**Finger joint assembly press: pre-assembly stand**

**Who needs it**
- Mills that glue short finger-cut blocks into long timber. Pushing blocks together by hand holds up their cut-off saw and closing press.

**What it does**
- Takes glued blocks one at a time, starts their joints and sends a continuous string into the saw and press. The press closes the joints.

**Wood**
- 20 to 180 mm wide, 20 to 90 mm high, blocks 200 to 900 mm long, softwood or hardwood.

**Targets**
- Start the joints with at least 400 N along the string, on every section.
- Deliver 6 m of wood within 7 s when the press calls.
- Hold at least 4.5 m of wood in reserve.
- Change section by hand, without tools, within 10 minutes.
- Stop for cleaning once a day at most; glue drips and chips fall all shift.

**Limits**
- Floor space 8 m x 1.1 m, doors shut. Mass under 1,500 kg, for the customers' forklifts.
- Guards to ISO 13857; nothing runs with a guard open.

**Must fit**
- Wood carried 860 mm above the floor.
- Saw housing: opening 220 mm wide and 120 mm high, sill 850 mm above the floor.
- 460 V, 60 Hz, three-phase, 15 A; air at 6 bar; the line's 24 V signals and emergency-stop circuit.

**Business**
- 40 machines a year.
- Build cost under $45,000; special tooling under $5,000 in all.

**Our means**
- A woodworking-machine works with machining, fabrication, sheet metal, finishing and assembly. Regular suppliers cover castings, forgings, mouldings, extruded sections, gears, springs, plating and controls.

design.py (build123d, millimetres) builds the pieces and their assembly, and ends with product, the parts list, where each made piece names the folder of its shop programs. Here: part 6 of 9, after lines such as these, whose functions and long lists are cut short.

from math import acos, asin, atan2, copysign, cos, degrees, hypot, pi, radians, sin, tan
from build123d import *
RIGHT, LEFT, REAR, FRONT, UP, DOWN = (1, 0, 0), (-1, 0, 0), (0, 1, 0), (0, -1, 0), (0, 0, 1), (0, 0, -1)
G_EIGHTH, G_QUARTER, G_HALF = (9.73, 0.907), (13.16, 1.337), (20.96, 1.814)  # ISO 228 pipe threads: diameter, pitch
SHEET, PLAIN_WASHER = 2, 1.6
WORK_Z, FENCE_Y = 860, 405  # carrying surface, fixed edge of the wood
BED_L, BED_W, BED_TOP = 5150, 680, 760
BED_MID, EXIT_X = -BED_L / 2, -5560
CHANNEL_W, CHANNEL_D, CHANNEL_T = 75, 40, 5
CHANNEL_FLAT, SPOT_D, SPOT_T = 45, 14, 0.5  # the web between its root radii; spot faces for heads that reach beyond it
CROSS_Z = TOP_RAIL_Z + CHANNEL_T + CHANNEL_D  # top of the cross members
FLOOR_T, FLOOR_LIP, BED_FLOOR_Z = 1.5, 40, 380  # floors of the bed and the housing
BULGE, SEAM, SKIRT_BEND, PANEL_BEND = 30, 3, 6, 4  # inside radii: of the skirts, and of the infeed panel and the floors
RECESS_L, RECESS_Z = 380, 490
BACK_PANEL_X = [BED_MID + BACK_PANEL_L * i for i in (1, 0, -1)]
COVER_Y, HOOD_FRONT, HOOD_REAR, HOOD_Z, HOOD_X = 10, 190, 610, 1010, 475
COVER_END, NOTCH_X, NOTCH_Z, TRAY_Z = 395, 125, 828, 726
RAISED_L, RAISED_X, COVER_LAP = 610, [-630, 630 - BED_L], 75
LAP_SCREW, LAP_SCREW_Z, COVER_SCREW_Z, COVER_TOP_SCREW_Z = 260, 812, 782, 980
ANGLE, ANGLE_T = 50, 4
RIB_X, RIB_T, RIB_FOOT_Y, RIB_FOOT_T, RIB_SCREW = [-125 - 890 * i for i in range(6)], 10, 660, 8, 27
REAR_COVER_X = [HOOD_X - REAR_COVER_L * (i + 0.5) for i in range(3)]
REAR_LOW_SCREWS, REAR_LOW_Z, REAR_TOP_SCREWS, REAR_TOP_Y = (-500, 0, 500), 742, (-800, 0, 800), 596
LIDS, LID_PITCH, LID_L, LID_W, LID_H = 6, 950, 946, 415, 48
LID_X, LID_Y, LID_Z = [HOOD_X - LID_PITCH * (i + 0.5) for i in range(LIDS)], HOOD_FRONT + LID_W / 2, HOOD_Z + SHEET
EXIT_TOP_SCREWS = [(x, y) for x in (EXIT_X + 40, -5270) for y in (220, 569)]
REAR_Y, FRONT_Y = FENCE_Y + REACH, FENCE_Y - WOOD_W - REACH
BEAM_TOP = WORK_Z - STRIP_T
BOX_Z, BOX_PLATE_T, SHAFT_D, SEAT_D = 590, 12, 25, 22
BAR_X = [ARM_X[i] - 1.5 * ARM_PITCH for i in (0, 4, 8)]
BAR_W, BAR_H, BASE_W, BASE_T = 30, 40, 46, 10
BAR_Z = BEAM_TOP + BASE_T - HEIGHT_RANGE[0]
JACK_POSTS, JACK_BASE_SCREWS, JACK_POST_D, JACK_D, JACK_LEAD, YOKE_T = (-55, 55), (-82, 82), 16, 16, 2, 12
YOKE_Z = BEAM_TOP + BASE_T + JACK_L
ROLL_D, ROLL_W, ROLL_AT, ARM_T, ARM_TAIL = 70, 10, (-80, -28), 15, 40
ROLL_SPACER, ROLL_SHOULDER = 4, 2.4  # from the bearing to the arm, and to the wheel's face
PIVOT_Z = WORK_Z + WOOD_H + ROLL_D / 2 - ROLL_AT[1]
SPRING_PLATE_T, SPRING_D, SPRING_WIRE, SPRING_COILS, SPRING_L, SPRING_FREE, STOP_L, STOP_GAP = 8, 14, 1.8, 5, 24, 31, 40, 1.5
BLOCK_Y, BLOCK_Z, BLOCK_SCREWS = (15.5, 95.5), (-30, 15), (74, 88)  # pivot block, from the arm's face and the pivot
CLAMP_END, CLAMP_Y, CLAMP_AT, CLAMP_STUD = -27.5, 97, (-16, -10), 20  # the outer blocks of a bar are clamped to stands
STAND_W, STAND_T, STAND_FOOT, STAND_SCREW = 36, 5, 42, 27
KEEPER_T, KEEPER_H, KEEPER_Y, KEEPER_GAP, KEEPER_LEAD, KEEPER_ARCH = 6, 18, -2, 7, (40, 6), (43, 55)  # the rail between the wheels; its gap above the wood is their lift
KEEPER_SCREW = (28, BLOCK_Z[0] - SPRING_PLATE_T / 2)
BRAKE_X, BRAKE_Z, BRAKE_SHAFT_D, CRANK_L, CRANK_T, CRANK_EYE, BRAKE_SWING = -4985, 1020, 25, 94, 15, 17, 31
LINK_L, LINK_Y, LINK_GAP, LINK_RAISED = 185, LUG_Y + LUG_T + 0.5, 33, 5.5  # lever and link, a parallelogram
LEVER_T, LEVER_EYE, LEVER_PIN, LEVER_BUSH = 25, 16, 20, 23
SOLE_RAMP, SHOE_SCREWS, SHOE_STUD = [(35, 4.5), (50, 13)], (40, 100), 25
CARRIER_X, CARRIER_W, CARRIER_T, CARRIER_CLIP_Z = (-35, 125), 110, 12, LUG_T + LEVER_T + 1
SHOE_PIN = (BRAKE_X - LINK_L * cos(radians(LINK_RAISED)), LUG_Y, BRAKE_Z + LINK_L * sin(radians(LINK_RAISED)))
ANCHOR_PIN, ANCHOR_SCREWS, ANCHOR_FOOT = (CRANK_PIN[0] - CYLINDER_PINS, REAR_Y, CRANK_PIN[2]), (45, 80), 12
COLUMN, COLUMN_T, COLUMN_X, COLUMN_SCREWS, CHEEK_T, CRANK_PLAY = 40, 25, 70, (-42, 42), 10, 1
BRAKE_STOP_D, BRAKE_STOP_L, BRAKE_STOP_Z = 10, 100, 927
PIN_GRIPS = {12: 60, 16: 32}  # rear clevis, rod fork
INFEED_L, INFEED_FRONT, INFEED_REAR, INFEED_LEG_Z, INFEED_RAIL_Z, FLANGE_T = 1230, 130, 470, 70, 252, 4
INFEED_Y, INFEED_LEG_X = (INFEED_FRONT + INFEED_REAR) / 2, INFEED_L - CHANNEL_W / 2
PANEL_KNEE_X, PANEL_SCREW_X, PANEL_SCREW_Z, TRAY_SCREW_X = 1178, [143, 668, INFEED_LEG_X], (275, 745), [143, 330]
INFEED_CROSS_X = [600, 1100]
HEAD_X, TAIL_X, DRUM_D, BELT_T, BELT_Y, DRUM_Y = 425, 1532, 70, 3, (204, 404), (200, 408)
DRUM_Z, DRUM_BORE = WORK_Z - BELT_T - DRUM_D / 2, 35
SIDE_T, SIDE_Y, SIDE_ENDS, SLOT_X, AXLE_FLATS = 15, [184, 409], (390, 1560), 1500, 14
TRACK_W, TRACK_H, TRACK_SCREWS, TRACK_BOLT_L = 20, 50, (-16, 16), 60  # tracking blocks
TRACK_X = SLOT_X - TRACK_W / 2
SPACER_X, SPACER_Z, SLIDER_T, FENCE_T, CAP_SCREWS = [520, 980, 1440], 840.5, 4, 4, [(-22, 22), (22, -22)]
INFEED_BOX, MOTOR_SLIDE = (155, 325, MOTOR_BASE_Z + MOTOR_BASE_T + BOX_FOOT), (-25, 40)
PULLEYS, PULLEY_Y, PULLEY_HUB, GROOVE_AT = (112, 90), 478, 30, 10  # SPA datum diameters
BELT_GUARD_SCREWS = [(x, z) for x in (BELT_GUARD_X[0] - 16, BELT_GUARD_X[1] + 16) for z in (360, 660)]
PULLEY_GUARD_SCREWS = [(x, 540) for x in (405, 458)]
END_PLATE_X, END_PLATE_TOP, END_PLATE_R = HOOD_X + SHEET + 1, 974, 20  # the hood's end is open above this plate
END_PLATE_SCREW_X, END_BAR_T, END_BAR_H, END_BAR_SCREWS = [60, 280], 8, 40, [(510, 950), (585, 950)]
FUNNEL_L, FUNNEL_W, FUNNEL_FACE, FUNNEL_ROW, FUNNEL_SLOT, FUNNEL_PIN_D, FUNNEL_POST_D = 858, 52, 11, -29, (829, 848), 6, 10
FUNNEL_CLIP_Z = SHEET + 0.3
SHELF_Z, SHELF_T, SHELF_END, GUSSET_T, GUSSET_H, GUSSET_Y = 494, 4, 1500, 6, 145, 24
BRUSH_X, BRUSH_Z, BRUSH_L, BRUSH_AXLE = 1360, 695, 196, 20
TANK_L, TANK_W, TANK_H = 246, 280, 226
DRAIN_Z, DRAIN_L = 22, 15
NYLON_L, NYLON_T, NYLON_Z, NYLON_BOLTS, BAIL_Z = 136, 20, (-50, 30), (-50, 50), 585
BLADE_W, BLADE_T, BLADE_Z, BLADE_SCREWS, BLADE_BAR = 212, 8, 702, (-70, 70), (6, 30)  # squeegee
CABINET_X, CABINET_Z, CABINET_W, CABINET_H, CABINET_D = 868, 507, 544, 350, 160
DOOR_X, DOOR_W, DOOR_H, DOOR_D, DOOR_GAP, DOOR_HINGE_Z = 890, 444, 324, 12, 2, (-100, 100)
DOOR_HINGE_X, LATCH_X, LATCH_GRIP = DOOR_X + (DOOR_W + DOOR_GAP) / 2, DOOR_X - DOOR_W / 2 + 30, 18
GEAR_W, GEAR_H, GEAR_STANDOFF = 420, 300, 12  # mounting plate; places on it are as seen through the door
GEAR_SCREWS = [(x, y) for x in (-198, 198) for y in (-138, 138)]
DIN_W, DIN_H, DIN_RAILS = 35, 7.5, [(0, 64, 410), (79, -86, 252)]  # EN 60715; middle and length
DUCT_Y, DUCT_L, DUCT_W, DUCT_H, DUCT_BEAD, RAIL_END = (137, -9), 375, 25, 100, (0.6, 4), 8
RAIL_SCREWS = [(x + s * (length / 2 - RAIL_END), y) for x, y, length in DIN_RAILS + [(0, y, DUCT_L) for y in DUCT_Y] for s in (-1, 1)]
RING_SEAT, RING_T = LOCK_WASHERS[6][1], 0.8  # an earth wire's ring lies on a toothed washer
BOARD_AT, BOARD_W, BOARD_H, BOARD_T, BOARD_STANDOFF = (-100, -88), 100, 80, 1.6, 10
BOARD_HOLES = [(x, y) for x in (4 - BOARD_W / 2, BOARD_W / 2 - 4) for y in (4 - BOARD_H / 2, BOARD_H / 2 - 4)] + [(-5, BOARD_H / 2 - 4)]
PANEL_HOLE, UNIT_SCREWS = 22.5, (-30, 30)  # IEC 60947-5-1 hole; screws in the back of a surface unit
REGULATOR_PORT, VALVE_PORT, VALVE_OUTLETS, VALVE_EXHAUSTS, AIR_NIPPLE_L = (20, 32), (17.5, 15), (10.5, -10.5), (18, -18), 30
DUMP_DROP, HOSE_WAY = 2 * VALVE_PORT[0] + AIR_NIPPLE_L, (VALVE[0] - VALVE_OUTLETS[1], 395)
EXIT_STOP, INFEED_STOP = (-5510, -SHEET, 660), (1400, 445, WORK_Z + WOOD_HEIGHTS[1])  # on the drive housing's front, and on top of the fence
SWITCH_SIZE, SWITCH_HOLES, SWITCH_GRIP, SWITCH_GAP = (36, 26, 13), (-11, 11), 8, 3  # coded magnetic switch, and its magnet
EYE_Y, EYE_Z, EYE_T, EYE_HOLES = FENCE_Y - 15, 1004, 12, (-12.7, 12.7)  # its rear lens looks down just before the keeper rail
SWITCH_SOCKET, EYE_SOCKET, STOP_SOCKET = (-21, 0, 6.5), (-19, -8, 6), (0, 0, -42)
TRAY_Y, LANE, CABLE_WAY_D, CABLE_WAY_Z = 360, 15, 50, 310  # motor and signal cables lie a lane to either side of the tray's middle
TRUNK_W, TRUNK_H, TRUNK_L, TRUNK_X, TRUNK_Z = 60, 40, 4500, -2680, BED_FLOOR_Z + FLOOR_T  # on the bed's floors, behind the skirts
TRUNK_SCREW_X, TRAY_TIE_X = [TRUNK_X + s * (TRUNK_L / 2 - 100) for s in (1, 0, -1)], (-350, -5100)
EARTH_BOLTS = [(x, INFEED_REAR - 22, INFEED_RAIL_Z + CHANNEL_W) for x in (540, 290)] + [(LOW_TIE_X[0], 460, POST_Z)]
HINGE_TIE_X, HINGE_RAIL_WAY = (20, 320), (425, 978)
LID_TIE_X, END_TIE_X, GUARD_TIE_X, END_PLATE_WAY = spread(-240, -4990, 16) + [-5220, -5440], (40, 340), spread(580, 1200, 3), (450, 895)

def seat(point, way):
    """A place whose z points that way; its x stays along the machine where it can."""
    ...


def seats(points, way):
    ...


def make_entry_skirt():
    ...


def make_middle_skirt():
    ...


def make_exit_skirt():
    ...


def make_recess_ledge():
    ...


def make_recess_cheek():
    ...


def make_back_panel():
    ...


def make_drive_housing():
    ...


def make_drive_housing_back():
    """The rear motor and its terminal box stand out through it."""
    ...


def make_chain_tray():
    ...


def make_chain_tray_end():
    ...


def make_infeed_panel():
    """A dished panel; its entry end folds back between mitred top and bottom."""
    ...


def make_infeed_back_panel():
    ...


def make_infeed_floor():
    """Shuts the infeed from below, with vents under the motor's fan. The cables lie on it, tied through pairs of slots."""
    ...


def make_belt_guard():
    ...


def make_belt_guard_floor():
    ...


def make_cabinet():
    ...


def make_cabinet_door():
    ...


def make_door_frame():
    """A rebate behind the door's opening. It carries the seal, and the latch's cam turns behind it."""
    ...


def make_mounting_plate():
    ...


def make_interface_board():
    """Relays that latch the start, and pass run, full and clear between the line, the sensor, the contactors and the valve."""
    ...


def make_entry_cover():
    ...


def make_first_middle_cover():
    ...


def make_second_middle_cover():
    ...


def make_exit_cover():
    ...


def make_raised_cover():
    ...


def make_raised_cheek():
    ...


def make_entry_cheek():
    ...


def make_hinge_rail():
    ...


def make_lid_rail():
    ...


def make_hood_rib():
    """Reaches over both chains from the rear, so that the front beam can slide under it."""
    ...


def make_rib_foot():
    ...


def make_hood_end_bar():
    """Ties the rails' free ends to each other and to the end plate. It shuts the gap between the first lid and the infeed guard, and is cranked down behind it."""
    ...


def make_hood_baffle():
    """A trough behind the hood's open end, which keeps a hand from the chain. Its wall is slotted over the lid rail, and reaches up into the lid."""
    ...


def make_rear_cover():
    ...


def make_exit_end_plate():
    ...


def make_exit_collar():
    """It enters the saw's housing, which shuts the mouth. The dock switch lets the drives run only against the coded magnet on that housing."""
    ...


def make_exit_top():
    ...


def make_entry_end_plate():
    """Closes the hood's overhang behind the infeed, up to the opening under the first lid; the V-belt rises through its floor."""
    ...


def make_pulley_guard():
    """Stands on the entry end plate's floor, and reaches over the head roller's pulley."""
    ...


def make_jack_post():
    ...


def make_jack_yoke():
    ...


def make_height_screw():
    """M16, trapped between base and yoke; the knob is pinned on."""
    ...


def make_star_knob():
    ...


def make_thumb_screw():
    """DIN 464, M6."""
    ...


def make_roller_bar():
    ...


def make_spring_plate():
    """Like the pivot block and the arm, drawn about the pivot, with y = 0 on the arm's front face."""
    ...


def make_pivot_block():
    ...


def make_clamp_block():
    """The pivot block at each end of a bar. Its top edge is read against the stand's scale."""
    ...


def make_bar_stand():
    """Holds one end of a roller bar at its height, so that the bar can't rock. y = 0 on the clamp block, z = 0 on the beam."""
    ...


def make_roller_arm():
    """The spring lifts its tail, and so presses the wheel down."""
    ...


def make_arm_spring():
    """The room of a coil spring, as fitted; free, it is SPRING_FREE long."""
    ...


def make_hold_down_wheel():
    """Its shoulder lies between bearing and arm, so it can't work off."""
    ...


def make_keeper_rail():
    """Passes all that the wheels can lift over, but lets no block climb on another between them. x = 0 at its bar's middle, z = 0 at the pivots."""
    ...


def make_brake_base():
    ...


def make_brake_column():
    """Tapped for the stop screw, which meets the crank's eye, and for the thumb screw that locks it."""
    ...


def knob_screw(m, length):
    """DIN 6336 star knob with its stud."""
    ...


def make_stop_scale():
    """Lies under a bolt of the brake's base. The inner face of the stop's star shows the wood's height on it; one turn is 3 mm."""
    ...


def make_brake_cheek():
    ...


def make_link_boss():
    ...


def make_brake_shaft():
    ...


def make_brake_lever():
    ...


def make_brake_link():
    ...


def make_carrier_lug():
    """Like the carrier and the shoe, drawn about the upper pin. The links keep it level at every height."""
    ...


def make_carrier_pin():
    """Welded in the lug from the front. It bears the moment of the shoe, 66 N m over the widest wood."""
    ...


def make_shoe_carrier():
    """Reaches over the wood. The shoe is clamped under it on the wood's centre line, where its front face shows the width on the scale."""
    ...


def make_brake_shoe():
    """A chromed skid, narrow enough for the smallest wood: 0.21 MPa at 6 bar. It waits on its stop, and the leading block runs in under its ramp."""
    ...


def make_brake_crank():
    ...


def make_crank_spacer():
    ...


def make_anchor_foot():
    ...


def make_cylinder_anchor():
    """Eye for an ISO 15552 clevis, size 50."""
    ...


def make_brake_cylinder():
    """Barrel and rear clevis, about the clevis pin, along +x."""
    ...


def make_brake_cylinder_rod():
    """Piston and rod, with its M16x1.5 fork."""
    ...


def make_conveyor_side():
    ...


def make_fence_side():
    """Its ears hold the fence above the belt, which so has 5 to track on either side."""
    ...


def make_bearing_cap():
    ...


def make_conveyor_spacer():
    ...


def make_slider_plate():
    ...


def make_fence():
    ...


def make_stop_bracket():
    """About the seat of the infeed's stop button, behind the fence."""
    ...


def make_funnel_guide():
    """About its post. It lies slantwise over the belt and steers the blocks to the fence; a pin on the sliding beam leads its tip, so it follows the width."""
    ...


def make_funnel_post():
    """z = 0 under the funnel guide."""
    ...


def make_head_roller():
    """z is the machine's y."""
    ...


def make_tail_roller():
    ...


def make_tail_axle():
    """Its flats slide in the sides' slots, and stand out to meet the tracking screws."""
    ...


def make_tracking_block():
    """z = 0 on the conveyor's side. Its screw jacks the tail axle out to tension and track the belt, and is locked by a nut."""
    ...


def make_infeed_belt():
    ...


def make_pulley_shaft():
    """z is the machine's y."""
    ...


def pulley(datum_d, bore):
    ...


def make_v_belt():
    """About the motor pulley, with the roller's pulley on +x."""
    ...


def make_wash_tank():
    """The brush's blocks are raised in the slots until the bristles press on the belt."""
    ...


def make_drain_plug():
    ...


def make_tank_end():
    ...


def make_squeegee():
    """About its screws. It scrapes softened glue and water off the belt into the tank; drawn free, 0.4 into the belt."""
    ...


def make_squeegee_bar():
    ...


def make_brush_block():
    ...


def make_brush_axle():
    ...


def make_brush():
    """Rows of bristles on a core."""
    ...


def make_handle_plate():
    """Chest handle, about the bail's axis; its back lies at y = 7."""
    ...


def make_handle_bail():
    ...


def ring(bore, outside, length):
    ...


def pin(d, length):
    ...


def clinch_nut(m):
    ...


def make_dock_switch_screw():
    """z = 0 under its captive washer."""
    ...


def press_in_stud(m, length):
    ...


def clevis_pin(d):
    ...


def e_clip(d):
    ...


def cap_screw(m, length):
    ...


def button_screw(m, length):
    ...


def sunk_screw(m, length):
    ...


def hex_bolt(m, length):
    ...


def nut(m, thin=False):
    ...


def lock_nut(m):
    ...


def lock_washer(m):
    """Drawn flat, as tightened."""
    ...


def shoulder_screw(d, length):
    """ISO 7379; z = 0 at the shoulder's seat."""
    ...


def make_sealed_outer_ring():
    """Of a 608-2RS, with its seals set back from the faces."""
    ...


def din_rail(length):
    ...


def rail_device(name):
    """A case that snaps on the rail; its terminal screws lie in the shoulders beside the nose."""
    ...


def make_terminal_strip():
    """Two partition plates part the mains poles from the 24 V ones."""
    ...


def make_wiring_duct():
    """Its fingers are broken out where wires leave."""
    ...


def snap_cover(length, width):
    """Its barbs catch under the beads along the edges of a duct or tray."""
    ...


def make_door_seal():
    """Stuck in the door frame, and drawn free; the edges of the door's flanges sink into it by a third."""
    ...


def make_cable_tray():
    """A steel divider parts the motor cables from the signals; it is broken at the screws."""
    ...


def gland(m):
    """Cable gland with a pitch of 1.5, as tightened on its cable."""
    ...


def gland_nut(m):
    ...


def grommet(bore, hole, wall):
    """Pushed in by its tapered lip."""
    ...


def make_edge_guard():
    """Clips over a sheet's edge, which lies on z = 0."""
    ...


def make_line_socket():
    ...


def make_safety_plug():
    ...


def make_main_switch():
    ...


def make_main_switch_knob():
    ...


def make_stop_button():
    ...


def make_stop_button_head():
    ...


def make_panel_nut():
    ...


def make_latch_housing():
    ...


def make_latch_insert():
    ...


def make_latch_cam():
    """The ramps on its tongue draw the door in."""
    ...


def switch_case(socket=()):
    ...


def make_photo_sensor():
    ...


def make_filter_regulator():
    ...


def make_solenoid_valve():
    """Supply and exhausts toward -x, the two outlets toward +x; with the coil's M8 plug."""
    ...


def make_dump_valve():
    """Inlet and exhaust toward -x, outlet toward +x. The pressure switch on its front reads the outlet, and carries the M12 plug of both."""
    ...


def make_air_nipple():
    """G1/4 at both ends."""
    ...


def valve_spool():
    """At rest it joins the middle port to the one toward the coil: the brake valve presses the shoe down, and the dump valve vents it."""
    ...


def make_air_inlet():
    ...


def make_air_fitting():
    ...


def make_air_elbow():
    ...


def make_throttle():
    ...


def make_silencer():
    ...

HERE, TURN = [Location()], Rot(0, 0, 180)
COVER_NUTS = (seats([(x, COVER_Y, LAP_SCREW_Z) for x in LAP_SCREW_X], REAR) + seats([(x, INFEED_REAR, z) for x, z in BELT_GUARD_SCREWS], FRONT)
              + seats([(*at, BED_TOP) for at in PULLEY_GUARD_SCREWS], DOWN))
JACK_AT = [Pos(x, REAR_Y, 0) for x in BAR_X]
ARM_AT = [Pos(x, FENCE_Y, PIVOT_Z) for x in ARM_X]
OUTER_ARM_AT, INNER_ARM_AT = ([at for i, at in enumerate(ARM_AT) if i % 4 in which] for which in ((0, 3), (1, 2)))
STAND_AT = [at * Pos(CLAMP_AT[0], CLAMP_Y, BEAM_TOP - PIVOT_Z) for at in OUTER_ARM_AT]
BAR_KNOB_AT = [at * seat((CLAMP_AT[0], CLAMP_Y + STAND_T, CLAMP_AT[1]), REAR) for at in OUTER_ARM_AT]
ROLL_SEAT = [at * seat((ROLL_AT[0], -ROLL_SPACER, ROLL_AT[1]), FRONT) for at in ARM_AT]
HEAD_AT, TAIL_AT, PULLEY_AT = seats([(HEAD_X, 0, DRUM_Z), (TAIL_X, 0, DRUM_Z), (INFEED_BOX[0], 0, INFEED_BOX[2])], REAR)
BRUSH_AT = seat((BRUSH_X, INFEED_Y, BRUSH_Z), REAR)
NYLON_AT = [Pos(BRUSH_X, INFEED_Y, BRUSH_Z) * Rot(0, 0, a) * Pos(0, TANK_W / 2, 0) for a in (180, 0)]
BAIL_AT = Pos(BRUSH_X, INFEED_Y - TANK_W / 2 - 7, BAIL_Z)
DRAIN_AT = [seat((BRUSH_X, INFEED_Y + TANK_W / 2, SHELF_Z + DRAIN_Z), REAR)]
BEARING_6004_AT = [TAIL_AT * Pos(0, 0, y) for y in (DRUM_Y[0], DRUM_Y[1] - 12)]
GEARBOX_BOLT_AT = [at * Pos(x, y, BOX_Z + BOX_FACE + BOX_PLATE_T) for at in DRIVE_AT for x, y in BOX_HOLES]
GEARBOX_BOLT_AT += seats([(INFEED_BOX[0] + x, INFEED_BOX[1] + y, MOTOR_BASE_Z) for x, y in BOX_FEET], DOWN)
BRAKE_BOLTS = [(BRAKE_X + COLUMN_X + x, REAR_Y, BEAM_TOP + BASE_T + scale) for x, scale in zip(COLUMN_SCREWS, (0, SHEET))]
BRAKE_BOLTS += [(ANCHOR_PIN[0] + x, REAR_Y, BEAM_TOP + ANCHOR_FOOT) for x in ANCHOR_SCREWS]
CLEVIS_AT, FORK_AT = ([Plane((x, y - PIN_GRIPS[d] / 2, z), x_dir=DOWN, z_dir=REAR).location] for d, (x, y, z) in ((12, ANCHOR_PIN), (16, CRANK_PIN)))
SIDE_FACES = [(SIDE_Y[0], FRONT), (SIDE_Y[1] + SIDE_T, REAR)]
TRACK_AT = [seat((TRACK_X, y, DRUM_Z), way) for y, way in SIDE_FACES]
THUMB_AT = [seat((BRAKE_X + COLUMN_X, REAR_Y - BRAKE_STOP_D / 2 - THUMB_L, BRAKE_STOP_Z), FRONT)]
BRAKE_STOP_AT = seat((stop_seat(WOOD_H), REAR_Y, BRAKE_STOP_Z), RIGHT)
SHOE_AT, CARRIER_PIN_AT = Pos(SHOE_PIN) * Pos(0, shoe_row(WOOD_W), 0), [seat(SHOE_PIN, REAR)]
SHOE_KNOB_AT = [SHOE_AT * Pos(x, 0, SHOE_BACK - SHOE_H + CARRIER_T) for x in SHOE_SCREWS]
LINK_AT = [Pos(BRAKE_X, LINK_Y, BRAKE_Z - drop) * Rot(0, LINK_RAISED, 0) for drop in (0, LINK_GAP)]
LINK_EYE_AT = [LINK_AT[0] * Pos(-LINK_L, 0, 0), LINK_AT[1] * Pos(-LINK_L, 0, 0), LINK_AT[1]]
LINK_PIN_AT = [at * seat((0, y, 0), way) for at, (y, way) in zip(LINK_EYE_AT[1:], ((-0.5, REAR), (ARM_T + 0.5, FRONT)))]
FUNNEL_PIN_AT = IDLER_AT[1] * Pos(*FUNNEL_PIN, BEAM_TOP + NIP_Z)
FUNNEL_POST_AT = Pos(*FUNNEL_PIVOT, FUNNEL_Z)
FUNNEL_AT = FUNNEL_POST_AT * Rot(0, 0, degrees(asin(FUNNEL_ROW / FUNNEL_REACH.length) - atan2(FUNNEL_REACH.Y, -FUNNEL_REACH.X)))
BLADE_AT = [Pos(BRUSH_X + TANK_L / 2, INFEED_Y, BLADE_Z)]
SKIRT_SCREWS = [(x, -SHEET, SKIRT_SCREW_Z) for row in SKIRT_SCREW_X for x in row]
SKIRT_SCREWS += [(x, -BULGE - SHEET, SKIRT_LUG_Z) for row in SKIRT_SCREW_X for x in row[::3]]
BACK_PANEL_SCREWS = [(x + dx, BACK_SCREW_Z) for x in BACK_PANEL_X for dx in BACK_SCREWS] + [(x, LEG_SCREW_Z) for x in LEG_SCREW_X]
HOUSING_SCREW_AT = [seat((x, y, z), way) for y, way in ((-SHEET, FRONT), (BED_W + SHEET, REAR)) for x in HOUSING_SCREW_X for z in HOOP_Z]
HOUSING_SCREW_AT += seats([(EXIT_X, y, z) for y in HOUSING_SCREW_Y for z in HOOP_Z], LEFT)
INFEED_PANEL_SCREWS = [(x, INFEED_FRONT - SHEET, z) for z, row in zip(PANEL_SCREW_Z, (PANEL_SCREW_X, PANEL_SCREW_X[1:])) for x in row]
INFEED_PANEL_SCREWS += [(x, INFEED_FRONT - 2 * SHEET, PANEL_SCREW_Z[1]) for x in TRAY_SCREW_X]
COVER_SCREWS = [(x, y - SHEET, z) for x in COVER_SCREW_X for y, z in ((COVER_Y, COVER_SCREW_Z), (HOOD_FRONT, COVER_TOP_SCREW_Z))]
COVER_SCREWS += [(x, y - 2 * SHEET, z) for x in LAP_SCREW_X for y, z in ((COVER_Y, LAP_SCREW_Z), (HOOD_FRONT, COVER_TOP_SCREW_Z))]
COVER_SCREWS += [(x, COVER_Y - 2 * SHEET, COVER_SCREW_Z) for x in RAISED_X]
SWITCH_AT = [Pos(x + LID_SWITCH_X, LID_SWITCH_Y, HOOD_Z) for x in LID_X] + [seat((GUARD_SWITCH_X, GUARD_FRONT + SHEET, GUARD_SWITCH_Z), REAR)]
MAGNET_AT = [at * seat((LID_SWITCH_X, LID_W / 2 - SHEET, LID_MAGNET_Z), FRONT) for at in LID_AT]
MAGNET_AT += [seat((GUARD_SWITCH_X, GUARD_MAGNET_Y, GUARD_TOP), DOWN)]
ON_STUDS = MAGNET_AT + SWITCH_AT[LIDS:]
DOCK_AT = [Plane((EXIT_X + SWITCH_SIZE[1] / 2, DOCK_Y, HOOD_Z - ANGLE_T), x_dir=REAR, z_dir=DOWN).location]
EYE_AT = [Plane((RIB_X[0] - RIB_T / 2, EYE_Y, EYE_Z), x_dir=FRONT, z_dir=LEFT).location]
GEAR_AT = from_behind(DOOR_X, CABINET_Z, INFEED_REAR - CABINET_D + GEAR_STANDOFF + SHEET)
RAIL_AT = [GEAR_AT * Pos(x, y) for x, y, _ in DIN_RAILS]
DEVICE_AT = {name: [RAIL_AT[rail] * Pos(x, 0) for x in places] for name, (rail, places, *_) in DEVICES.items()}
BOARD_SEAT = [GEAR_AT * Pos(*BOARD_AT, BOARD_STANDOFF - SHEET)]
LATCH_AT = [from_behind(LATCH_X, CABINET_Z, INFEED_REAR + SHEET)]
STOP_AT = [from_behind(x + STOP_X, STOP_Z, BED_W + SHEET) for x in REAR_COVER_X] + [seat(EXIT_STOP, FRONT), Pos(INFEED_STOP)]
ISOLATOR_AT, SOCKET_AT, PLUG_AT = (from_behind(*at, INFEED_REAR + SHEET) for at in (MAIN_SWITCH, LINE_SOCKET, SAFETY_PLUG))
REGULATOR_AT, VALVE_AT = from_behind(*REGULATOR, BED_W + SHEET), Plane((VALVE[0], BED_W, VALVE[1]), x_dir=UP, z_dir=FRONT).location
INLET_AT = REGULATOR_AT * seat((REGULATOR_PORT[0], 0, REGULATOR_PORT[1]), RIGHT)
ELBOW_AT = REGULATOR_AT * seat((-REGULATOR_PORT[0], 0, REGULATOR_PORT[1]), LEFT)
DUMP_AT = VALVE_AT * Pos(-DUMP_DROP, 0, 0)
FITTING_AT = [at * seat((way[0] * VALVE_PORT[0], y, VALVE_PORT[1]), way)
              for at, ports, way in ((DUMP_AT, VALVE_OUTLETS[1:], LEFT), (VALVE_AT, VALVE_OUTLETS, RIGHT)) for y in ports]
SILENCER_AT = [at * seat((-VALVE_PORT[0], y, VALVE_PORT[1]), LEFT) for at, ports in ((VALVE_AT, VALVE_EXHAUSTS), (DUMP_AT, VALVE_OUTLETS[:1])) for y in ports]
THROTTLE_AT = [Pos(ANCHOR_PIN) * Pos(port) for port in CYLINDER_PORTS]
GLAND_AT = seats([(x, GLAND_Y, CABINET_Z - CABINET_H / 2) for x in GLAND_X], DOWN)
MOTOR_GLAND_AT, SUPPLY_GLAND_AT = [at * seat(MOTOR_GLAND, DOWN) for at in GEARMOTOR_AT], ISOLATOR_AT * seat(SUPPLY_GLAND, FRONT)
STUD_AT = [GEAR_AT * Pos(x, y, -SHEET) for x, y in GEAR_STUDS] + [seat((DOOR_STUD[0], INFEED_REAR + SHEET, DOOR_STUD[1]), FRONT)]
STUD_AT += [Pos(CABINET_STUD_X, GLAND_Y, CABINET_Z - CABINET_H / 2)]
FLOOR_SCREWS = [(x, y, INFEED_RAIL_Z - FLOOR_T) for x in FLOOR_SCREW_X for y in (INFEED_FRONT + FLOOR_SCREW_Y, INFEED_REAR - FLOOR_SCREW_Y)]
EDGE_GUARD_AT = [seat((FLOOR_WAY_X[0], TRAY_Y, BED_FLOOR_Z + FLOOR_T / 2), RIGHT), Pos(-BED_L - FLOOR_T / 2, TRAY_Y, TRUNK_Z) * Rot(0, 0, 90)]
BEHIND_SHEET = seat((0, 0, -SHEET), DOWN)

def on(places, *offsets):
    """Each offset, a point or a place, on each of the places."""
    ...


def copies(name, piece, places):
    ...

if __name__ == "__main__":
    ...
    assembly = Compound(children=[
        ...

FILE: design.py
        *copies("Jack base screw", sunk_screw(8, 20), on(JACK_AT, *[(x, 0, BEAM_TOP + BASE_T) for x in JACK_BASE_SCREWS])),  # Jack base screw
        *copies("Jack post", make_jack_post(), on(JACK_AT, *[(x, 0, BEAM_TOP + BASE_T) for x in JACK_POSTS])),  # Jack post
        *copies("Post screw", sunk_screw(8, 20), on(JACK_AT, *seats([(x, 0, BEAM_TOP) for x in JACK_POSTS], DOWN))),  # Post screw
        *copies("Jack yoke", make_jack_yoke(), on(JACK_AT, (0, 0, YOKE_Z))),  # Jack yoke
        *copies("Yoke screw", cap_screw(8, 25), on(JACK_AT, *[(x, 0, YOKE_Z + YOKE_T) for x in JACK_POSTS])),  # Yoke screw
        *copies("Height screw", make_height_screw(), on(JACK_AT, (0, 0, BEAM_TOP + BASE_T))),  # Height screw
        *copies("Star knob", make_star_knob(), on(JACK_AT, (0, 0, YOKE_Z + YOKE_T + 1))),  # Star knob
        *copies("Thumb screw", make_thumb_screw(), THUMB_AT),  # Thumb screw
        *copies("Cross pin", pin(4, 26), on([*on(JACK_AT, (0, 0, YOKE_Z + YOKE_T + 10)), BRUSH_AT * Pos(0, 0, BRUSH_L / 2 + 8)], Rot(0, 90, 0))),  # Cross pin
        *copies("Roller bar", make_roller_bar(), on(JACK_AT, (0, 0, BAR_Z))),  # Roller bar
        *copies("Bar bush", ring(JACK_POST_D, 20, BAR_H), on(JACK_AT, *[(x, 0, BAR_Z) for x in JACK_POSTS])),  # Bar bush
        *copies("Spring plate", make_spring_plate(), ARM_AT),  # Spring plate
        *copies("Pivot block", make_pivot_block(), INNER_ARM_AT),  # Pivot block
        *copies("Clamp block", make_clamp_block(), OUTER_ARM_AT),  # Clamp block
        *copies("Bar stand", make_bar_stand(), STAND_AT),  # Bar stand
        *copies("Stand screw", button_screw(8, 16), on(STAND_AT, (0, STAND_T - STAND_SCREW, STAND_T))),  # Stand screw
        *copies("Bar knob", knob_screw(8, CLAMP_STUD), BAR_KNOB_AT),  # Bar knob
        *copies("Pivot block screw", cap_screw(6, 65), on(ARM_AT, *[(0, y, BLOCK_Z[1]) for y in BLOCK_SCREWS])),  # Pivot block screw
        *copies("Roller arm", make_roller_arm(), ARM_AT),  # Roller arm
        *copies("Arm bush", ring(10, 12, ARM_T), on(ARM_AT, seat((0, 0, 0), REAR))),  # Arm bush
        *copies("Shoulder screw", shoulder_screw(10, ARM_T + 1), on(ARM_AT, seat((0, BLOCK_Y[0], 0), FRONT))),  # Shoulder screw
        *copies("Arm spring", make_arm_spring(), on(ARM_AT, (ARM_TAIL, ARM_T / 2, BLOCK_Z[0]))),  # Arm spring
        *copies("Stop screw", shoulder_screw(6, STOP_L), on(ARM_AT, (ARM_TAIL, ARM_T / 2, BLOCK_Z[0]))),  # Stop screw
        *copies("Hold down wheel", make_hold_down_wheel(), on(ROLL_SEAT, (0, 0, -ROLL_SHOULDER))),  # Hold down wheel
        *copies("Inner ring 608", ring(8, 12.5, 7 + ROLL_SPACER), on(ROLL_SEAT, (0, 0, -ROLL_SPACER))),  # Inner ring 608
        *copies("Outer ring 608", make_sealed_outer_ring(), ROLL_SEAT),  # Outer ring 608
        *copies("Wheel screw", button_screw(8, 20), on(ROLL_SEAT, (0, 0, 7))),  # Wheel screw
        *copies("Keeper rail", make_keeper_rail(), [(x, FENCE_Y + KEEPER_Y, PIVOT_Z) for x in BAR_X]),  # Keeper rail
        *copies("Keeper screw", button_screw(5, 16), on(ARM_AT, seat((KEEPER_SCREW[0], KEEPER_Y - KEEPER_T, KEEPER_SCREW[1]), FRONT))),  # Keeper screw

        *copies("Brake base", make_brake_base(), [(BRAKE_X + COLUMN_X, REAR_Y, BEAM_TOP)]),  # Brake base
        *copies("Brake column", make_brake_column(), [(BRAKE_X + COLUMN_X, REAR_Y, BEAM_TOP + BASE_T)]),  # Brake column
        *copies("Brake cheek", make_brake_cheek(), [(BRAKE_X, REAR_Y + s * (COLUMN + CHEEK_T) / 2, BRAKE_Z) for s in (-1, 1)]),  # Brake cheek
        *copies("Brake bush", ring(BRAKE_SHAFT_D, 28, CHEEK_T), [seat((BRAKE_X, REAR_Y + way[1] * COLUMN / 2, BRAKE_Z), way) for way in (FRONT, REAR)]),  # Brake bush
        *copies("Brake shaft", make_brake_shaft(), [Pos(BRAKE_X, LINK_Y, BRAKE_Z) * Rot(0, BRAKE_SWING / 2, 0) * seat((0, 0, 0), REAR)]),  # Brake shaft
        *copies("Brake lever", make_brake_lever(), LINK_AT[:1]),  # Brake lever
        *copies("Brake link", make_brake_link(), LINK_AT[1:]),  # Brake link
        *copies("Link boss", make_link_boss(), on(LINK_AT[1:], seat((0, ARM_T + 0.5, 0), REAR))),  # Link boss
        *copies("Lever bush", ring(LEVER_PIN, LEVER_BUSH, LEVER_T), on(LINK_EYE_AT[:1], seat((0, 0, 0), REAR))),  # Lever bush
        *copies("Link bush", ring(10, 12, ARM_T), on(LINK_EYE_AT[1:], seat((0, 0, 0), REAR))),  # Link bush
        *copies("Link screw", shoulder_screw(10, ARM_T + 1), LINK_PIN_AT),  # Link screw
        *copies("Carrier lug", make_carrier_lug(), [SHOE_PIN]),  # Carrier lug
        *copies("Shoe carrier", make_shoe_carrier(), [SHOE_PIN]),  # Shoe carrier
        *copies("Carrier pin", make_carrier_pin(), CARRIER_PIN_AT),  # Carrier pin
        *copies("Carrier clip", e_clip(LEVER_PIN), on(CARRIER_PIN_AT, (0, 0, CARRIER_CLIP_Z))),  # Carrier clip
        *copies("Brake shoe", make_brake_shoe(), [SHOE_AT]),  # Brake shoe
        *copies("Shoe knob", knob_screw(6, SHOE_STUD), SHOE_KNOB_AT),  # Shoe knob
        *copies("Brake stop", knob_screw(BRAKE_STOP_D, BRAKE_STOP_L), [BRAKE_STOP_AT]),  # Brake stop
        *copies("Stop scale", make_stop_scale(), [(BRAKE_X + COLUMN_X, REAR_Y, BEAM_TOP + BASE_T)]),  # Stop scale
        *copies("Brake crank", make_brake_crank(), [Pos(BRAKE_X, REAR_Y, BRAKE_Z) * Rot(0, BRAKE_SWING / 2, 0)]),  # Brake crank
        *copies("Crank spacer", make_crank_spacer(), [seat((BRAKE_X, REAR_Y + way[1] * CRANK_T / 2, BRAKE_Z), way) for way in (FRONT, REAR)]),  # Crank spacer
        *copies("Crank pin", pin(8, 50), [Pos(BRAKE_X, REAR_Y, BRAKE_Z) * Rot(0, 90 + BRAKE_SWING / 2, 0)]),  # Crank pin
        *copies("Anchor foot", make_anchor_foot(), [(*ANCHOR_PIN[:2], BEAM_TOP)]),  # Anchor foot
        *copies("Cylinder anchor", make_cylinder_anchor(), [ANCHOR_PIN]),  # Cylinder anchor
        *copies("Brake bolt", hex_bolt(8, 20), BRAKE_BOLTS),  # Brake bolt
        *copies("Brake cylinder", make_brake_cylinder(), [ANCHOR_PIN]),  # Brake cylinder
        *copies("Brake cylinder rod", make_brake_cylinder_rod(), [ANCHOR_PIN]),  # Brake cylinder rod
        *copies("Clevis pin", clevis_pin(12), CLEVIS_AT),  # Clevis pin
        *copies("Clevis clip", e_clip(12), on(CLEVIS_AT, (0, 0, PIN_GRIPS[12] + 0.3))),  # Clevis clip
        *copies("Fork pin", clevis_pin(16), FORK_AT),  # Fork pin
        *copies("Fork clip", e_clip(16), on(FORK_AT, (0, 0, PIN_GRIPS[16] + 0.3))),  # Fork clip

        *copies("Conveyor side", make_conveyor_side(), [(0, SIDE_Y[0], 0)]),  # Conveyor side
        *copies("Fence side", make_fence_side(), [(0, SIDE_Y[1], 0)]),  # Fence side
        *copies("Conveyor screw", cap_screw(8, 20), seats([(x + dx, y + SIDE_T / 2, CROSS_Z - CHANNEL_T + SPOT_T) for x in INFEED_CROSS_X for dx in (-20, 20) for y in SIDE_Y], DOWN)),  # Conveyor screw
        *copies("Conveyor spacer", make_conveyor_spacer(), [(x, SIDE_Y[0] + SIDE_T, SPACER_Z) for x in SPACER_X]),  # Conveyor spacer
        *copies("Spacer screw", button_screw(8, 30), [seat((x, y, SPACER_Z), way) for y, way in SIDE_FACES for x in SPACER_X]),  # Spacer screw
        *copies("Slider plate", make_slider_plate(), HERE),  # Slider plate
        *copies("Fence", make_fence(), HERE),  # Fence
        *copies("Stop bracket", make_stop_bracket(), [INFEED_STOP]),  # Stop bracket
        *copies("Funnel post", make_funnel_post(), [FUNNEL_POST_AT]),  # Funnel post
        *copies("Funnel guide", make_funnel_guide(), [FUNNEL_AT]),  # Funnel guide
        *copies("Funnel clip", e_clip(FUNNEL_POST_D), on([FUNNEL_POST_AT], (0, 0, FUNNEL_CLIP_Z))),  # Funnel clip
        *copies("Funnel pin", press_in_stud(FUNNEL_PIN_D, 12), [FUNNEL_PIN_AT]),  # Funnel pin
        *copies("Bearing cap", make_bearing_cap(), [(HEAD_X, SIDE_Y[0] - 3, DRUM_Z), (HEAD_X, SIDE_Y[1] + SIDE_T, DRUM_Z)]),  # Bearing cap
        *copies("Cap screw", button_screw(5, 12), [seat((HEAD_X + x, y + 3 * way[1], DRUM_Z + z), way) for y, way in SIDE_FACES for x, z in CAP_SCREWS]),  # Cap screw
        *copies("Head roller", make_head_roller(), [HEAD_AT]),  # Head roller
        *copies("Tail roller", make_tail_roller(), [TAIL_AT]),  # Tail roller
        *copies("Tail axle", make_tail_axle(), [TAIL_AT]),  # Tail axle
        *copies("Inner ring 6004", ring(20, 27, 12), BEARING_6004_AT),  # Inner ring 6004
        *copies("Outer ring 6004", ring(27.1, 42, 12), BEARING_6004_AT),  # Outer ring 6004
        *copies("Tracking block", make_tracking_block(), TRACK_AT),  # Tracking block
        *copies("Tracking block screw", cap_screw(6, 30), on(TRACK_AT, *[(0, y, TRACK_W) for y in TRACK_SCREWS])),  # Tracking block screw
        *copies("Tracking screw", hex_bolt(8, TRACK_BOLT_L), on(TRACK_AT, seat((TAIL_X - 10 - TRACK_BOLT_L - TRACK_X, 0, TRACK_W / 2), LEFT))),  # Tracking screw
        *copies("Tracking locknut", nut(8), on(TRACK_AT, seat((-TRACK_W / 2, 0, TRACK_W / 2), LEFT))),  # Tracking locknut
        *copies("Infeed belt", make_infeed_belt(), [HEAD_AT]),  # Infeed belt
        *copies("Pulley shaft", make_pulley_shaft(), [PULLEY_AT]),  # Pulley shaft
        *copies("Motor pulley", pulley(PULLEYS[0], SEAT_D), on([PULLEY_AT], (0, 0, PULLEY_Y))),  # Motor pulley
        *copies("Roller pulley", pulley(PULLEYS[1], 18), on([HEAD_AT], (0, 0, PULLEY_Y))),  # Roller pulley
        *copies("V belt", make_v_belt(), [PULLEY_AT * Pos(0, 0, PULLEY_Y) * Rot(0, 0, -degrees(atan2(DRUM_Z - INFEED_BOX[2], HEAD_X - INFEED_BOX[0])))]),  # V belt
        *copies("Gearbox bolt", hex_bolt(8, 25), GEARBOX_BOLT_AT),  # Gearbox bolt

        *copies("Wash tank", make_wash_tank(), [(BRUSH_X, INFEED_Y, SHELF_Z)]),  # Wash tank
        *copies("Tank end", make_tank_end(), [(BRUSH_X + s * (TANK_L + SHEET) / 2, INFEED_Y, SHELF_Z) for s in (-1, 1)]),  # Tank end
        *copies("Drain socket", ring(G_HALF[0], 27, DRAIN_L), DRAIN_AT),  # Drain socket
        *copies("Drain plug", make_drain_plug(), on(DRAIN_AT, (0, 0, DRAIN_L))),  # Drain plug
        *copies("Squeegee", make_squeegee(), BLADE_AT),  # Squeegee
        *copies("Squeegee bar", make_squeegee_bar(), on(BLADE_AT, (-BLADE_T, 0, 0))),  # Squeegee bar
        *copies("Squeegee screw", hex_bolt(6, 20), on(BLADE_AT, *seats([(SHEET, y, 0) for y in BLADE_SCREWS], RIGHT))),  # Squeegee screw
        *copies("Brush block", make_brush_block(), NYLON_AT),  # Brush block
        *copies("Brush block washer", ring(8.4, 16, PLAIN_WASHER), on(NYLON_AT, *seats([(x, NYLON_T, 0) for x in NYLON_BOLTS], REAR))),  # Brush block washer

        *copies("Brush block screw", cap_screw(8, 35), on(NYLON_AT, *seats([(x, NYLON_T + PLAIN_WASHER, 0) for x in NYLON_BOLTS], REAR))),  # Brush block screw
        *copies("Brush block nut", lock_nut(8), on(NYLON_AT, *seats([(x, -SHEET, 0) for x in NYLON_BOLTS], FRONT))),  # Brush block nut
        *copies("Brush axle", make_brush_axle(), [BRUSH_AT]),  # Brush axle
        *copies("Brush", make_brush(), [BRUSH_AT]),  # Brush
        *copies("Handle plate", make_handle_plate(), [BAIL_AT]),  # Handle plate
        *copies("Handle bail", make_handle_bail(), [BAIL_AT]),  # Handle bail

        *copies("Entry skirt", make_entry_skirt(), HERE),  # Entry skirt
        *copies("Middle skirt", make_middle_skirt(), HERE),  # Middle skirt
        *copies("Exit skirt", make_exit_skirt(), HERE),  # Exit skirt
        *copies("Recess ledge", make_recess_ledge(), [(0, -BULGE / 2, RECESS_Z), Pos(-BED_L, -BULGE / 2, RECESS_Z) * TURN]),  # Recess ledge
        *copies("Recess cheek", make_recess_cheek(), [(-RECESS_L, 0, 0), (RECESS_L - BED_L - SHEET, 0, 0)]),  # Recess cheek
        *copies("Skirt screw", button_screw(6, 10), seats(SKIRT_SCREWS, FRONT)),  # Skirt screw
        *copies("Back panel", make_back_panel(), [(x, BED_W, 0) for x in BACK_PANEL_X]),  # Back panel
        *copies("Back panel screw", button_screw(6, 10), seats([(x, BED_W + 1.5, z) for x, z in BACK_PANEL_SCREWS], REAR)),  # Back panel screw
        *copies("Drive housing", make_drive_housing(), HERE),  # Drive housing
        *copies("Drive housing back", make_drive_housing_back(), HERE),  # Drive housing back
        *copies("Housing screw", button_screw(6, 10), HOUSING_SCREW_AT),  # Housing screw
        *copies("Chain tray", make_chain_tray(), HERE),  # Chain tray
        *copies("Chain tray end", make_chain_tray_end(), [(COVER_END, 0, 0)]),  # Chain tray end
        *copies("Infeed panel", make_infeed_panel(), HERE),  # Infeed panel
        *copies("Infeed panel screw", button_screw(6, 10), seats(INFEED_PANEL_SCREWS, FRONT)),  # Infeed panel screw
        *copies("Infeed back panel", make_infeed_back_panel(), HERE),  # Infeed back panel
        *copies("Infeed back screw", button_screw(6, 10), seats([(x, INFEED_REAR + SHEET, z) for x in PANEL_SCREW_X for z in PANEL_SCREW_Z], REAR)),  # Infeed back screw
        *copies("Infeed floor", make_infeed_floor(), HERE),  # Infeed floor
        *copies("Floor screw", button_screw(6, 10), seats(FLOOR_SCREWS, DOWN)),  # Floor screw
        *copies("Belt guard", make_belt_guard(), HERE),  # Belt guard
        *copies("Belt guard floor", make_belt_guard_floor(), HERE),  # Belt guard floor
        *copies("Belt guard screw", button_screw(5, 10), seats([(x, INFEED_REAR + 2 * SHEET, z) for x, z in BELT_GUARD_SCREWS], REAR)),  # Belt guard screw
        *copies("Cabinet", make_cabinet(), [seat((CABINET_X, INFEED_REAR, CABINET_Z), FRONT)]),  # Cabinet
        *copies("Cabinet door", make_cabinet_door(), [seat((DOOR_X, INFEED_REAR + SHEET - DOOR_D, CABINET_Z), REAR)]),  # Cabinet door
        *copies("Door frame", make_door_frame(), [seat((DOOR_X, INFEED_REAR, CABINET_Z), FRONT)]),  # Door frame
        *copies("Door seal", make_door_seal(), [seat((DOOR_X, INFEED_REAR + 2 * SHEET - LATCH_GRIP, CABINET_Z), REAR)]),  # Door seal
        *copies("Latch housing", make_latch_housing(), LATCH_AT),  # Latch housing
        *copies("Latch insert", make_latch_insert(), LATCH_AT),  # Latch insert
        *copies("Latch cam", make_latch_cam(), LATCH_AT),  # Latch cam
        *copies("Latch screw", hex_bolt(6, 10), on(LATCH_AT, seat((0, 0, -LATCH_GRIP - 4), DOWN))),  # Latch screw

        *copies("Plate standoff", ring(6, 8.7, GEAR_STANDOFF), on([GEAR_AT], *[(x, y, -SHEET - GEAR_STANDOFF) for x, y in GEAR_SCREWS])),  # Plate standoff
        *copies("Mounting plate", make_mounting_plate(), [GEAR_AT]),  # Mounting plate
        *copies("Plate screw", button_screw(6, 10), on([GEAR_AT], *[(x, y, 0) for x, y in GEAR_SCREWS])),  # Plate screw
        *copies("Power rail", din_rail(DIN_RAILS[0][2]), RAIL_AT[:1]),  # Power rail
        *copies("Signal rail", din_rail(DIN_RAILS[1][2]), RAIL_AT[1:]),  # Signal rail
        *copies("Wiring duct", make_wiring_duct(), on([GEAR_AT], *[(0, y, 0) for y in DUCT_Y])),  # Wiring duct
        *copies("Duct cover", snap_cover(DUCT_L, DUCT_W), on([GEAR_AT], *[(0, y, DUCT_H) for y in DUCT_Y])),  # Duct cover
        *copies("Rail screw", button_screw(4, 8), on([GEAR_AT], *[(x, y, 1) for x, y in RAIL_SCREWS])),  # Rail screw
        *copies("Motor breaker", rail_device("Motor breaker"), DEVICE_AT["Motor breaker"]),  # Motor breaker
        *copies("Control breaker", rail_device("Control breaker"), DEVICE_AT["Control breaker"]),  # Control breaker
        *copies("Contactor", rail_device("Contactor"), DEVICE_AT["Contactor"]),  # Contactor
        *copies("Power supply", rail_device("Power supply"), DEVICE_AT["Power supply"]),  # Power supply
        *copies("Terminal strip", make_terminal_strip(), DEVICE_AT["Terminal strip"]),  # Terminal strip
        *copies("Safety relay", rail_device("Safety relay"), DEVICE_AT["Safety relay"]),  # Safety relay
        *copies("Board standoff", ring(3, 4.2, BOARD_STANDOFF), on(BOARD_SEAT, *[(x, y, -BOARD_STANDOFF) for x, y in BOARD_HOLES])),  # Board standoff
        *copies("Interface board", make_interface_board(), BOARD_SEAT),  # Interface board
        *copies("Board screw", cap_screw(3, 6), on(BOARD_SEAT, *[(x, y, BOARD_T) for x, y in BOARD_HOLES])),  # Board screw
        *copies("Main switch", make_main_switch(), [ISOLATOR_AT]),  # Main switch
        *copies("Main switch knob", make_main_switch_knob(), [ISOLATOR_AT]),  # Main switch knob
        *copies("Filter regulator", make_filter_regulator(), [REGULATOR_AT]),  # Filter regulator
        *copies("Solenoid valve", make_solenoid_valve(), [VALVE_AT]),  # Solenoid valve
        *copies("Solenoid valve spool", valve_spool(), [VALVE_AT]),  # Solenoid valve spool
        *copies("Dump valve", make_dump_valve(), [DUMP_AT]),  # Dump valve
        *copies("Dump valve spool", valve_spool(), [DUMP_AT]),  # Dump valve spool
        *copies("Air nipple", make_air_nipple(), [DUMP_AT * seat((VALVE_PORT[0], 0, VALVE_PORT[1]), RIGHT)]),  # Air nipple
        *copies("Unit screw", button_screw(5, 10), on([ISOLATOR_AT, REGULATOR_AT, VALVE_AT, DUMP_AT], *seats([(0, y, -SHEET) for y in UNIT_SCREWS], DOWN))),  # Unit screw
        *copies("Stop button", make_stop_button(), STOP_AT),  # Stop button
        *copies("Stop button head", make_stop_button_head(), STOP_AT),  # Stop button head
        *copies("Panel nut", make_panel_nut(), on(STOP_AT + LATCH_AT, BEHIND_SHEET)),  # Panel nut
        *copies("Lid switch", switch_case([SWITCH_SOCKET]), SWITCH_AT),  # Lid switch
        *copies("Lid magnet", switch_case(), MAGNET_AT),  # Lid magnet
        *copies("Switch screw", button_screw(4, 12), on(SWITCH_AT[:LIDS], *[(x, 0, SWITCH_GRIP) for x in SWITCH_HOLES])),  # Switch screw
        *copies("Switch stud", press_in_stud(4, 15), on(ON_STUDS, *[(x, 0, -SHEET) for x in SWITCH_HOLES])),  # Switch stud
        *copies("Switch nut", lock_nut(4), on(ON_STUDS, *[(x, 0, SWITCH_GRIP) for x in SWITCH_HOLES])),  # Switch nut
        *copies("Dock switch", switch_case([SWITCH_SOCKET]), DOCK_AT),  # Dock switch
        *copies("Dock switch screw", make_dock_switch_screw(), on(DOCK_AT, *[(x, 0, SWITCH_GRIP) for x in SWITCH_HOLES])),  # Dock switch screw
        *copies("Photo sensor", make_photo_sensor(), EYE_AT),
        *copies("Sensor screw", cap_screw(3, 20), on(EYE_AT, *[(x, 0, EYE_T) for x in EYE_HOLES])),  # Sensor screw
        *copies("Cable tray", make_cable_tray(), [(TRUNK_X, TRAY_Y, TRUNK_Z)]),  # Cable tray
        *copies("Tray lid", snap_cover(TRUNK_L, TRUNK_W), [(TRUNK_X, TRAY_Y, TRUNK_Z + TRUNK_H)]),  # Tray lid
        *copies("Tray screw", button_screw(5, 10), [(x, TRAY_Y, TRUNK_Z + 1) for x in TRUNK_SCREW_X]),  # Tray screw
        *copies("Tray nut", clinch_nut(5), seats([(x, TRAY_Y, BED_FLOOR_Z) for x in TRUNK_SCREW_X], DOWN)),  # Tray nut
        *copies("Supply gland", gland(20), [SUPPLY_GLAND_AT]),  # Supply gland
        *copies("Large gland", gland(16), GLAND_AT[:3] + MOTOR_GLAND_AT),  # Large gland
        *copies("Small gland", gland(12), GLAND_AT[3:]),  # Small gland
        *copies("Line socket", make_line_socket(), [SOCKET_AT]),  # Line socket
        *copies("Safety plug", make_safety_plug(), [PLUG_AT]),  # Safety plug
        *copies("Large gland nut", gland_nut(16), on([*GLAND_AT[:3], SOCKET_AT, PLUG_AT], BEHIND_SHEET)),  # Large gland nut
        *copies("Small gland nut", gland_nut(12), on(GLAND_AT[3:], BEHIND_SHEET)),  # Small gland nut
        *copies("Flange grommet", grommet(40, CABLE_WAY_D, FLANGE_T), [seat((0, TRAY_Y, CABLE_WAY_Z), RIGHT)]),  # Flange grommet
        *copies("Edge guard", make_edge_guard(), EDGE_GUARD_AT),  # Edge guard
        *copies("Rail grommet", grommet(12, 20, ANGLE_T), [seat((HINGE_RAIL_WAY[0], HOOD_FRONT + ANGLE_T, HINGE_RAIL_WAY[1]), FRONT)]),  # Rail grommet
        *copies("Hose grommet", grommet(10, 14, SHEET), [seat((HOSE_WAY[0], BED_W, HOSE_WAY[1]), REAR)]),  # Hose grommet
        *copies("End plate grommet", grommet(10, 14, SHEET), [seat((END_PLATE_X - SHEET, *END_PLATE_WAY), RIGHT)]),  # End plate grommet
        *copies("Earth stud", press_in_stud(6, 16), STUD_AT),  # Earth stud
        *copies("Earth washer", lock_washer(6), on(STUD_AT, (0, 0, SHEET)) + EARTH_BOLTS),  # Earth washer
        *copies("Earth nut", nut(6), on(STUD_AT, (0, 0, SHEET + RING_SEAT + RING_T))),  # Earth nut
        *copies("Earth bolt", hex_bolt(6, 10), [(x, y, z + RING_SEAT + RING_T) for x, y, z in EARTH_BOLTS]),  # Earth bolt
        *copies("Air inlet", make_air_inlet(), [INLET_AT]),  # Air inlet
        *copies("Air elbow", make_air_elbow(), [ELBOW_AT]),  # Air elbow
        *copies("Air fitting", make_air_fitting(), FITTING_AT),  # Air fitting
        *copies("Silencer", make_silencer(), SILENCER_AT),  # Silencer
        *copies("Throttle", make_throttle(), THROTTLE_AT),  # Throttle

        *copies("Entry cover", make_entry_cover(), HERE),  # Entry cover
        *copies("Entry cheek", make_entry_cheek(), [(COVER_END, 0, 0)]),  # Entry cheek
        *copies("First middle cover", make_first_middle_cover(), HERE),  # First middle cover
        *copies("Second middle cover", make_second_middle_cover(), HERE),  # Second middle cover
        *copies("Exit cover", make_exit_cover(), HERE),  # Exit cover
        *copies("Raised cover", make_raised_cover(), [(x, 0, 0) for x in RAISED_X]),  # Raised cover
        *copies("Raised cheek", make_raised_cheek(), [(x + s * (RAISED_L - SHEET) / 2, 0, 0) for x in RAISED_X for s in (-1, 1)]),  # Raised cheek
        *copies("Cover shim", ring(5.3, 15, SHEET), seats([(x, COVER_Y, COVER_SCREW_Z) for x in RAISED_X], FRONT)),  # Cover shim
        *copies("Cover screw", button_screw(5, 10), seats(COVER_SCREWS, FRONT)),  # Cover screw
        *copies("Hinge rail", make_hinge_rail(), HERE),  # Hinge rail
        *copies("Lid rail", make_lid_rail(), HERE),  # Lid rail
        *copies("Hood rib", make_hood_rib(), [(x, 0, 0) for x in RIB_X]),  # Hood rib
        *copies("Rib foot", make_rib_foot(), [(x, RIB_FOOT_Y, BED_TOP) for x in RIB_X]),  # Rib foot
        *copies("Rib screw", cap_screw(8, 25), [(x + s * RIB_SCREW, RIB_FOOT_Y, BED_TOP + RIB_FOOT_T) for x in RIB_X for s in (-1, 1)]),  # Rib screw
        *copies("Hood end bar", make_hood_end_bar(), HERE),  # Hood end bar
        *copies("Hood baffle", make_hood_baffle(), HERE),  # Hood baffle
        *copies("Rear cover", make_rear_cover(), [(x, 0, 0) for x in REAR_COVER_X]),  # Rear cover
        *copies("Rear cover screw", button_screw(6, 10), seats([(x + dx, BED_W + SHEET, REAR_LOW_Z) for x in REAR_COVER_X for dx in REAR_LOW_SCREWS], REAR)),  # Rear cover screw
        *copies("Exit end plate", make_exit_end_plate(), [(EXIT_X, 0, 0)]),  # Exit end plate
        *copies("Exit collar", make_exit_collar(), [(EXIT_X, 0, 0)]),  # Exit collar
        *copies("Exit top", make_exit_top(), HERE),  # Exit top
        *copies("Hood screw", button_screw(5, 10), [(x + dx, REAR_TOP_Y, LID_Z) for x in REAR_COVER_X for dx in REAR_TOP_SCREWS] + [(x, y, LID_Z) for x, y in EXIT_TOP_SCREWS]),  # Hood screw
        *copies("Entry end plate", make_entry_end_plate(), HERE),  # Entry end plate
        *copies("End plate screw", button_screw(5, 10), seats([(END_PLATE_X, y, z) for y, z in END_BAR_SCREWS], RIGHT)),  # End plate screw
        *copies("Pulley guard", make_pulley_guard(), HERE),  # Pulley guard
        *copies("Pulley guard screw", button_screw(5, 10), seats([(*at, BED_TOP + 2 * SHEET) for at in PULLEY_GUARD_SCREWS], UP)),  # Pulley guard screw
        *copies("Cover nut", clinch_nut(5), COVER_NUTS),  # Cover nut
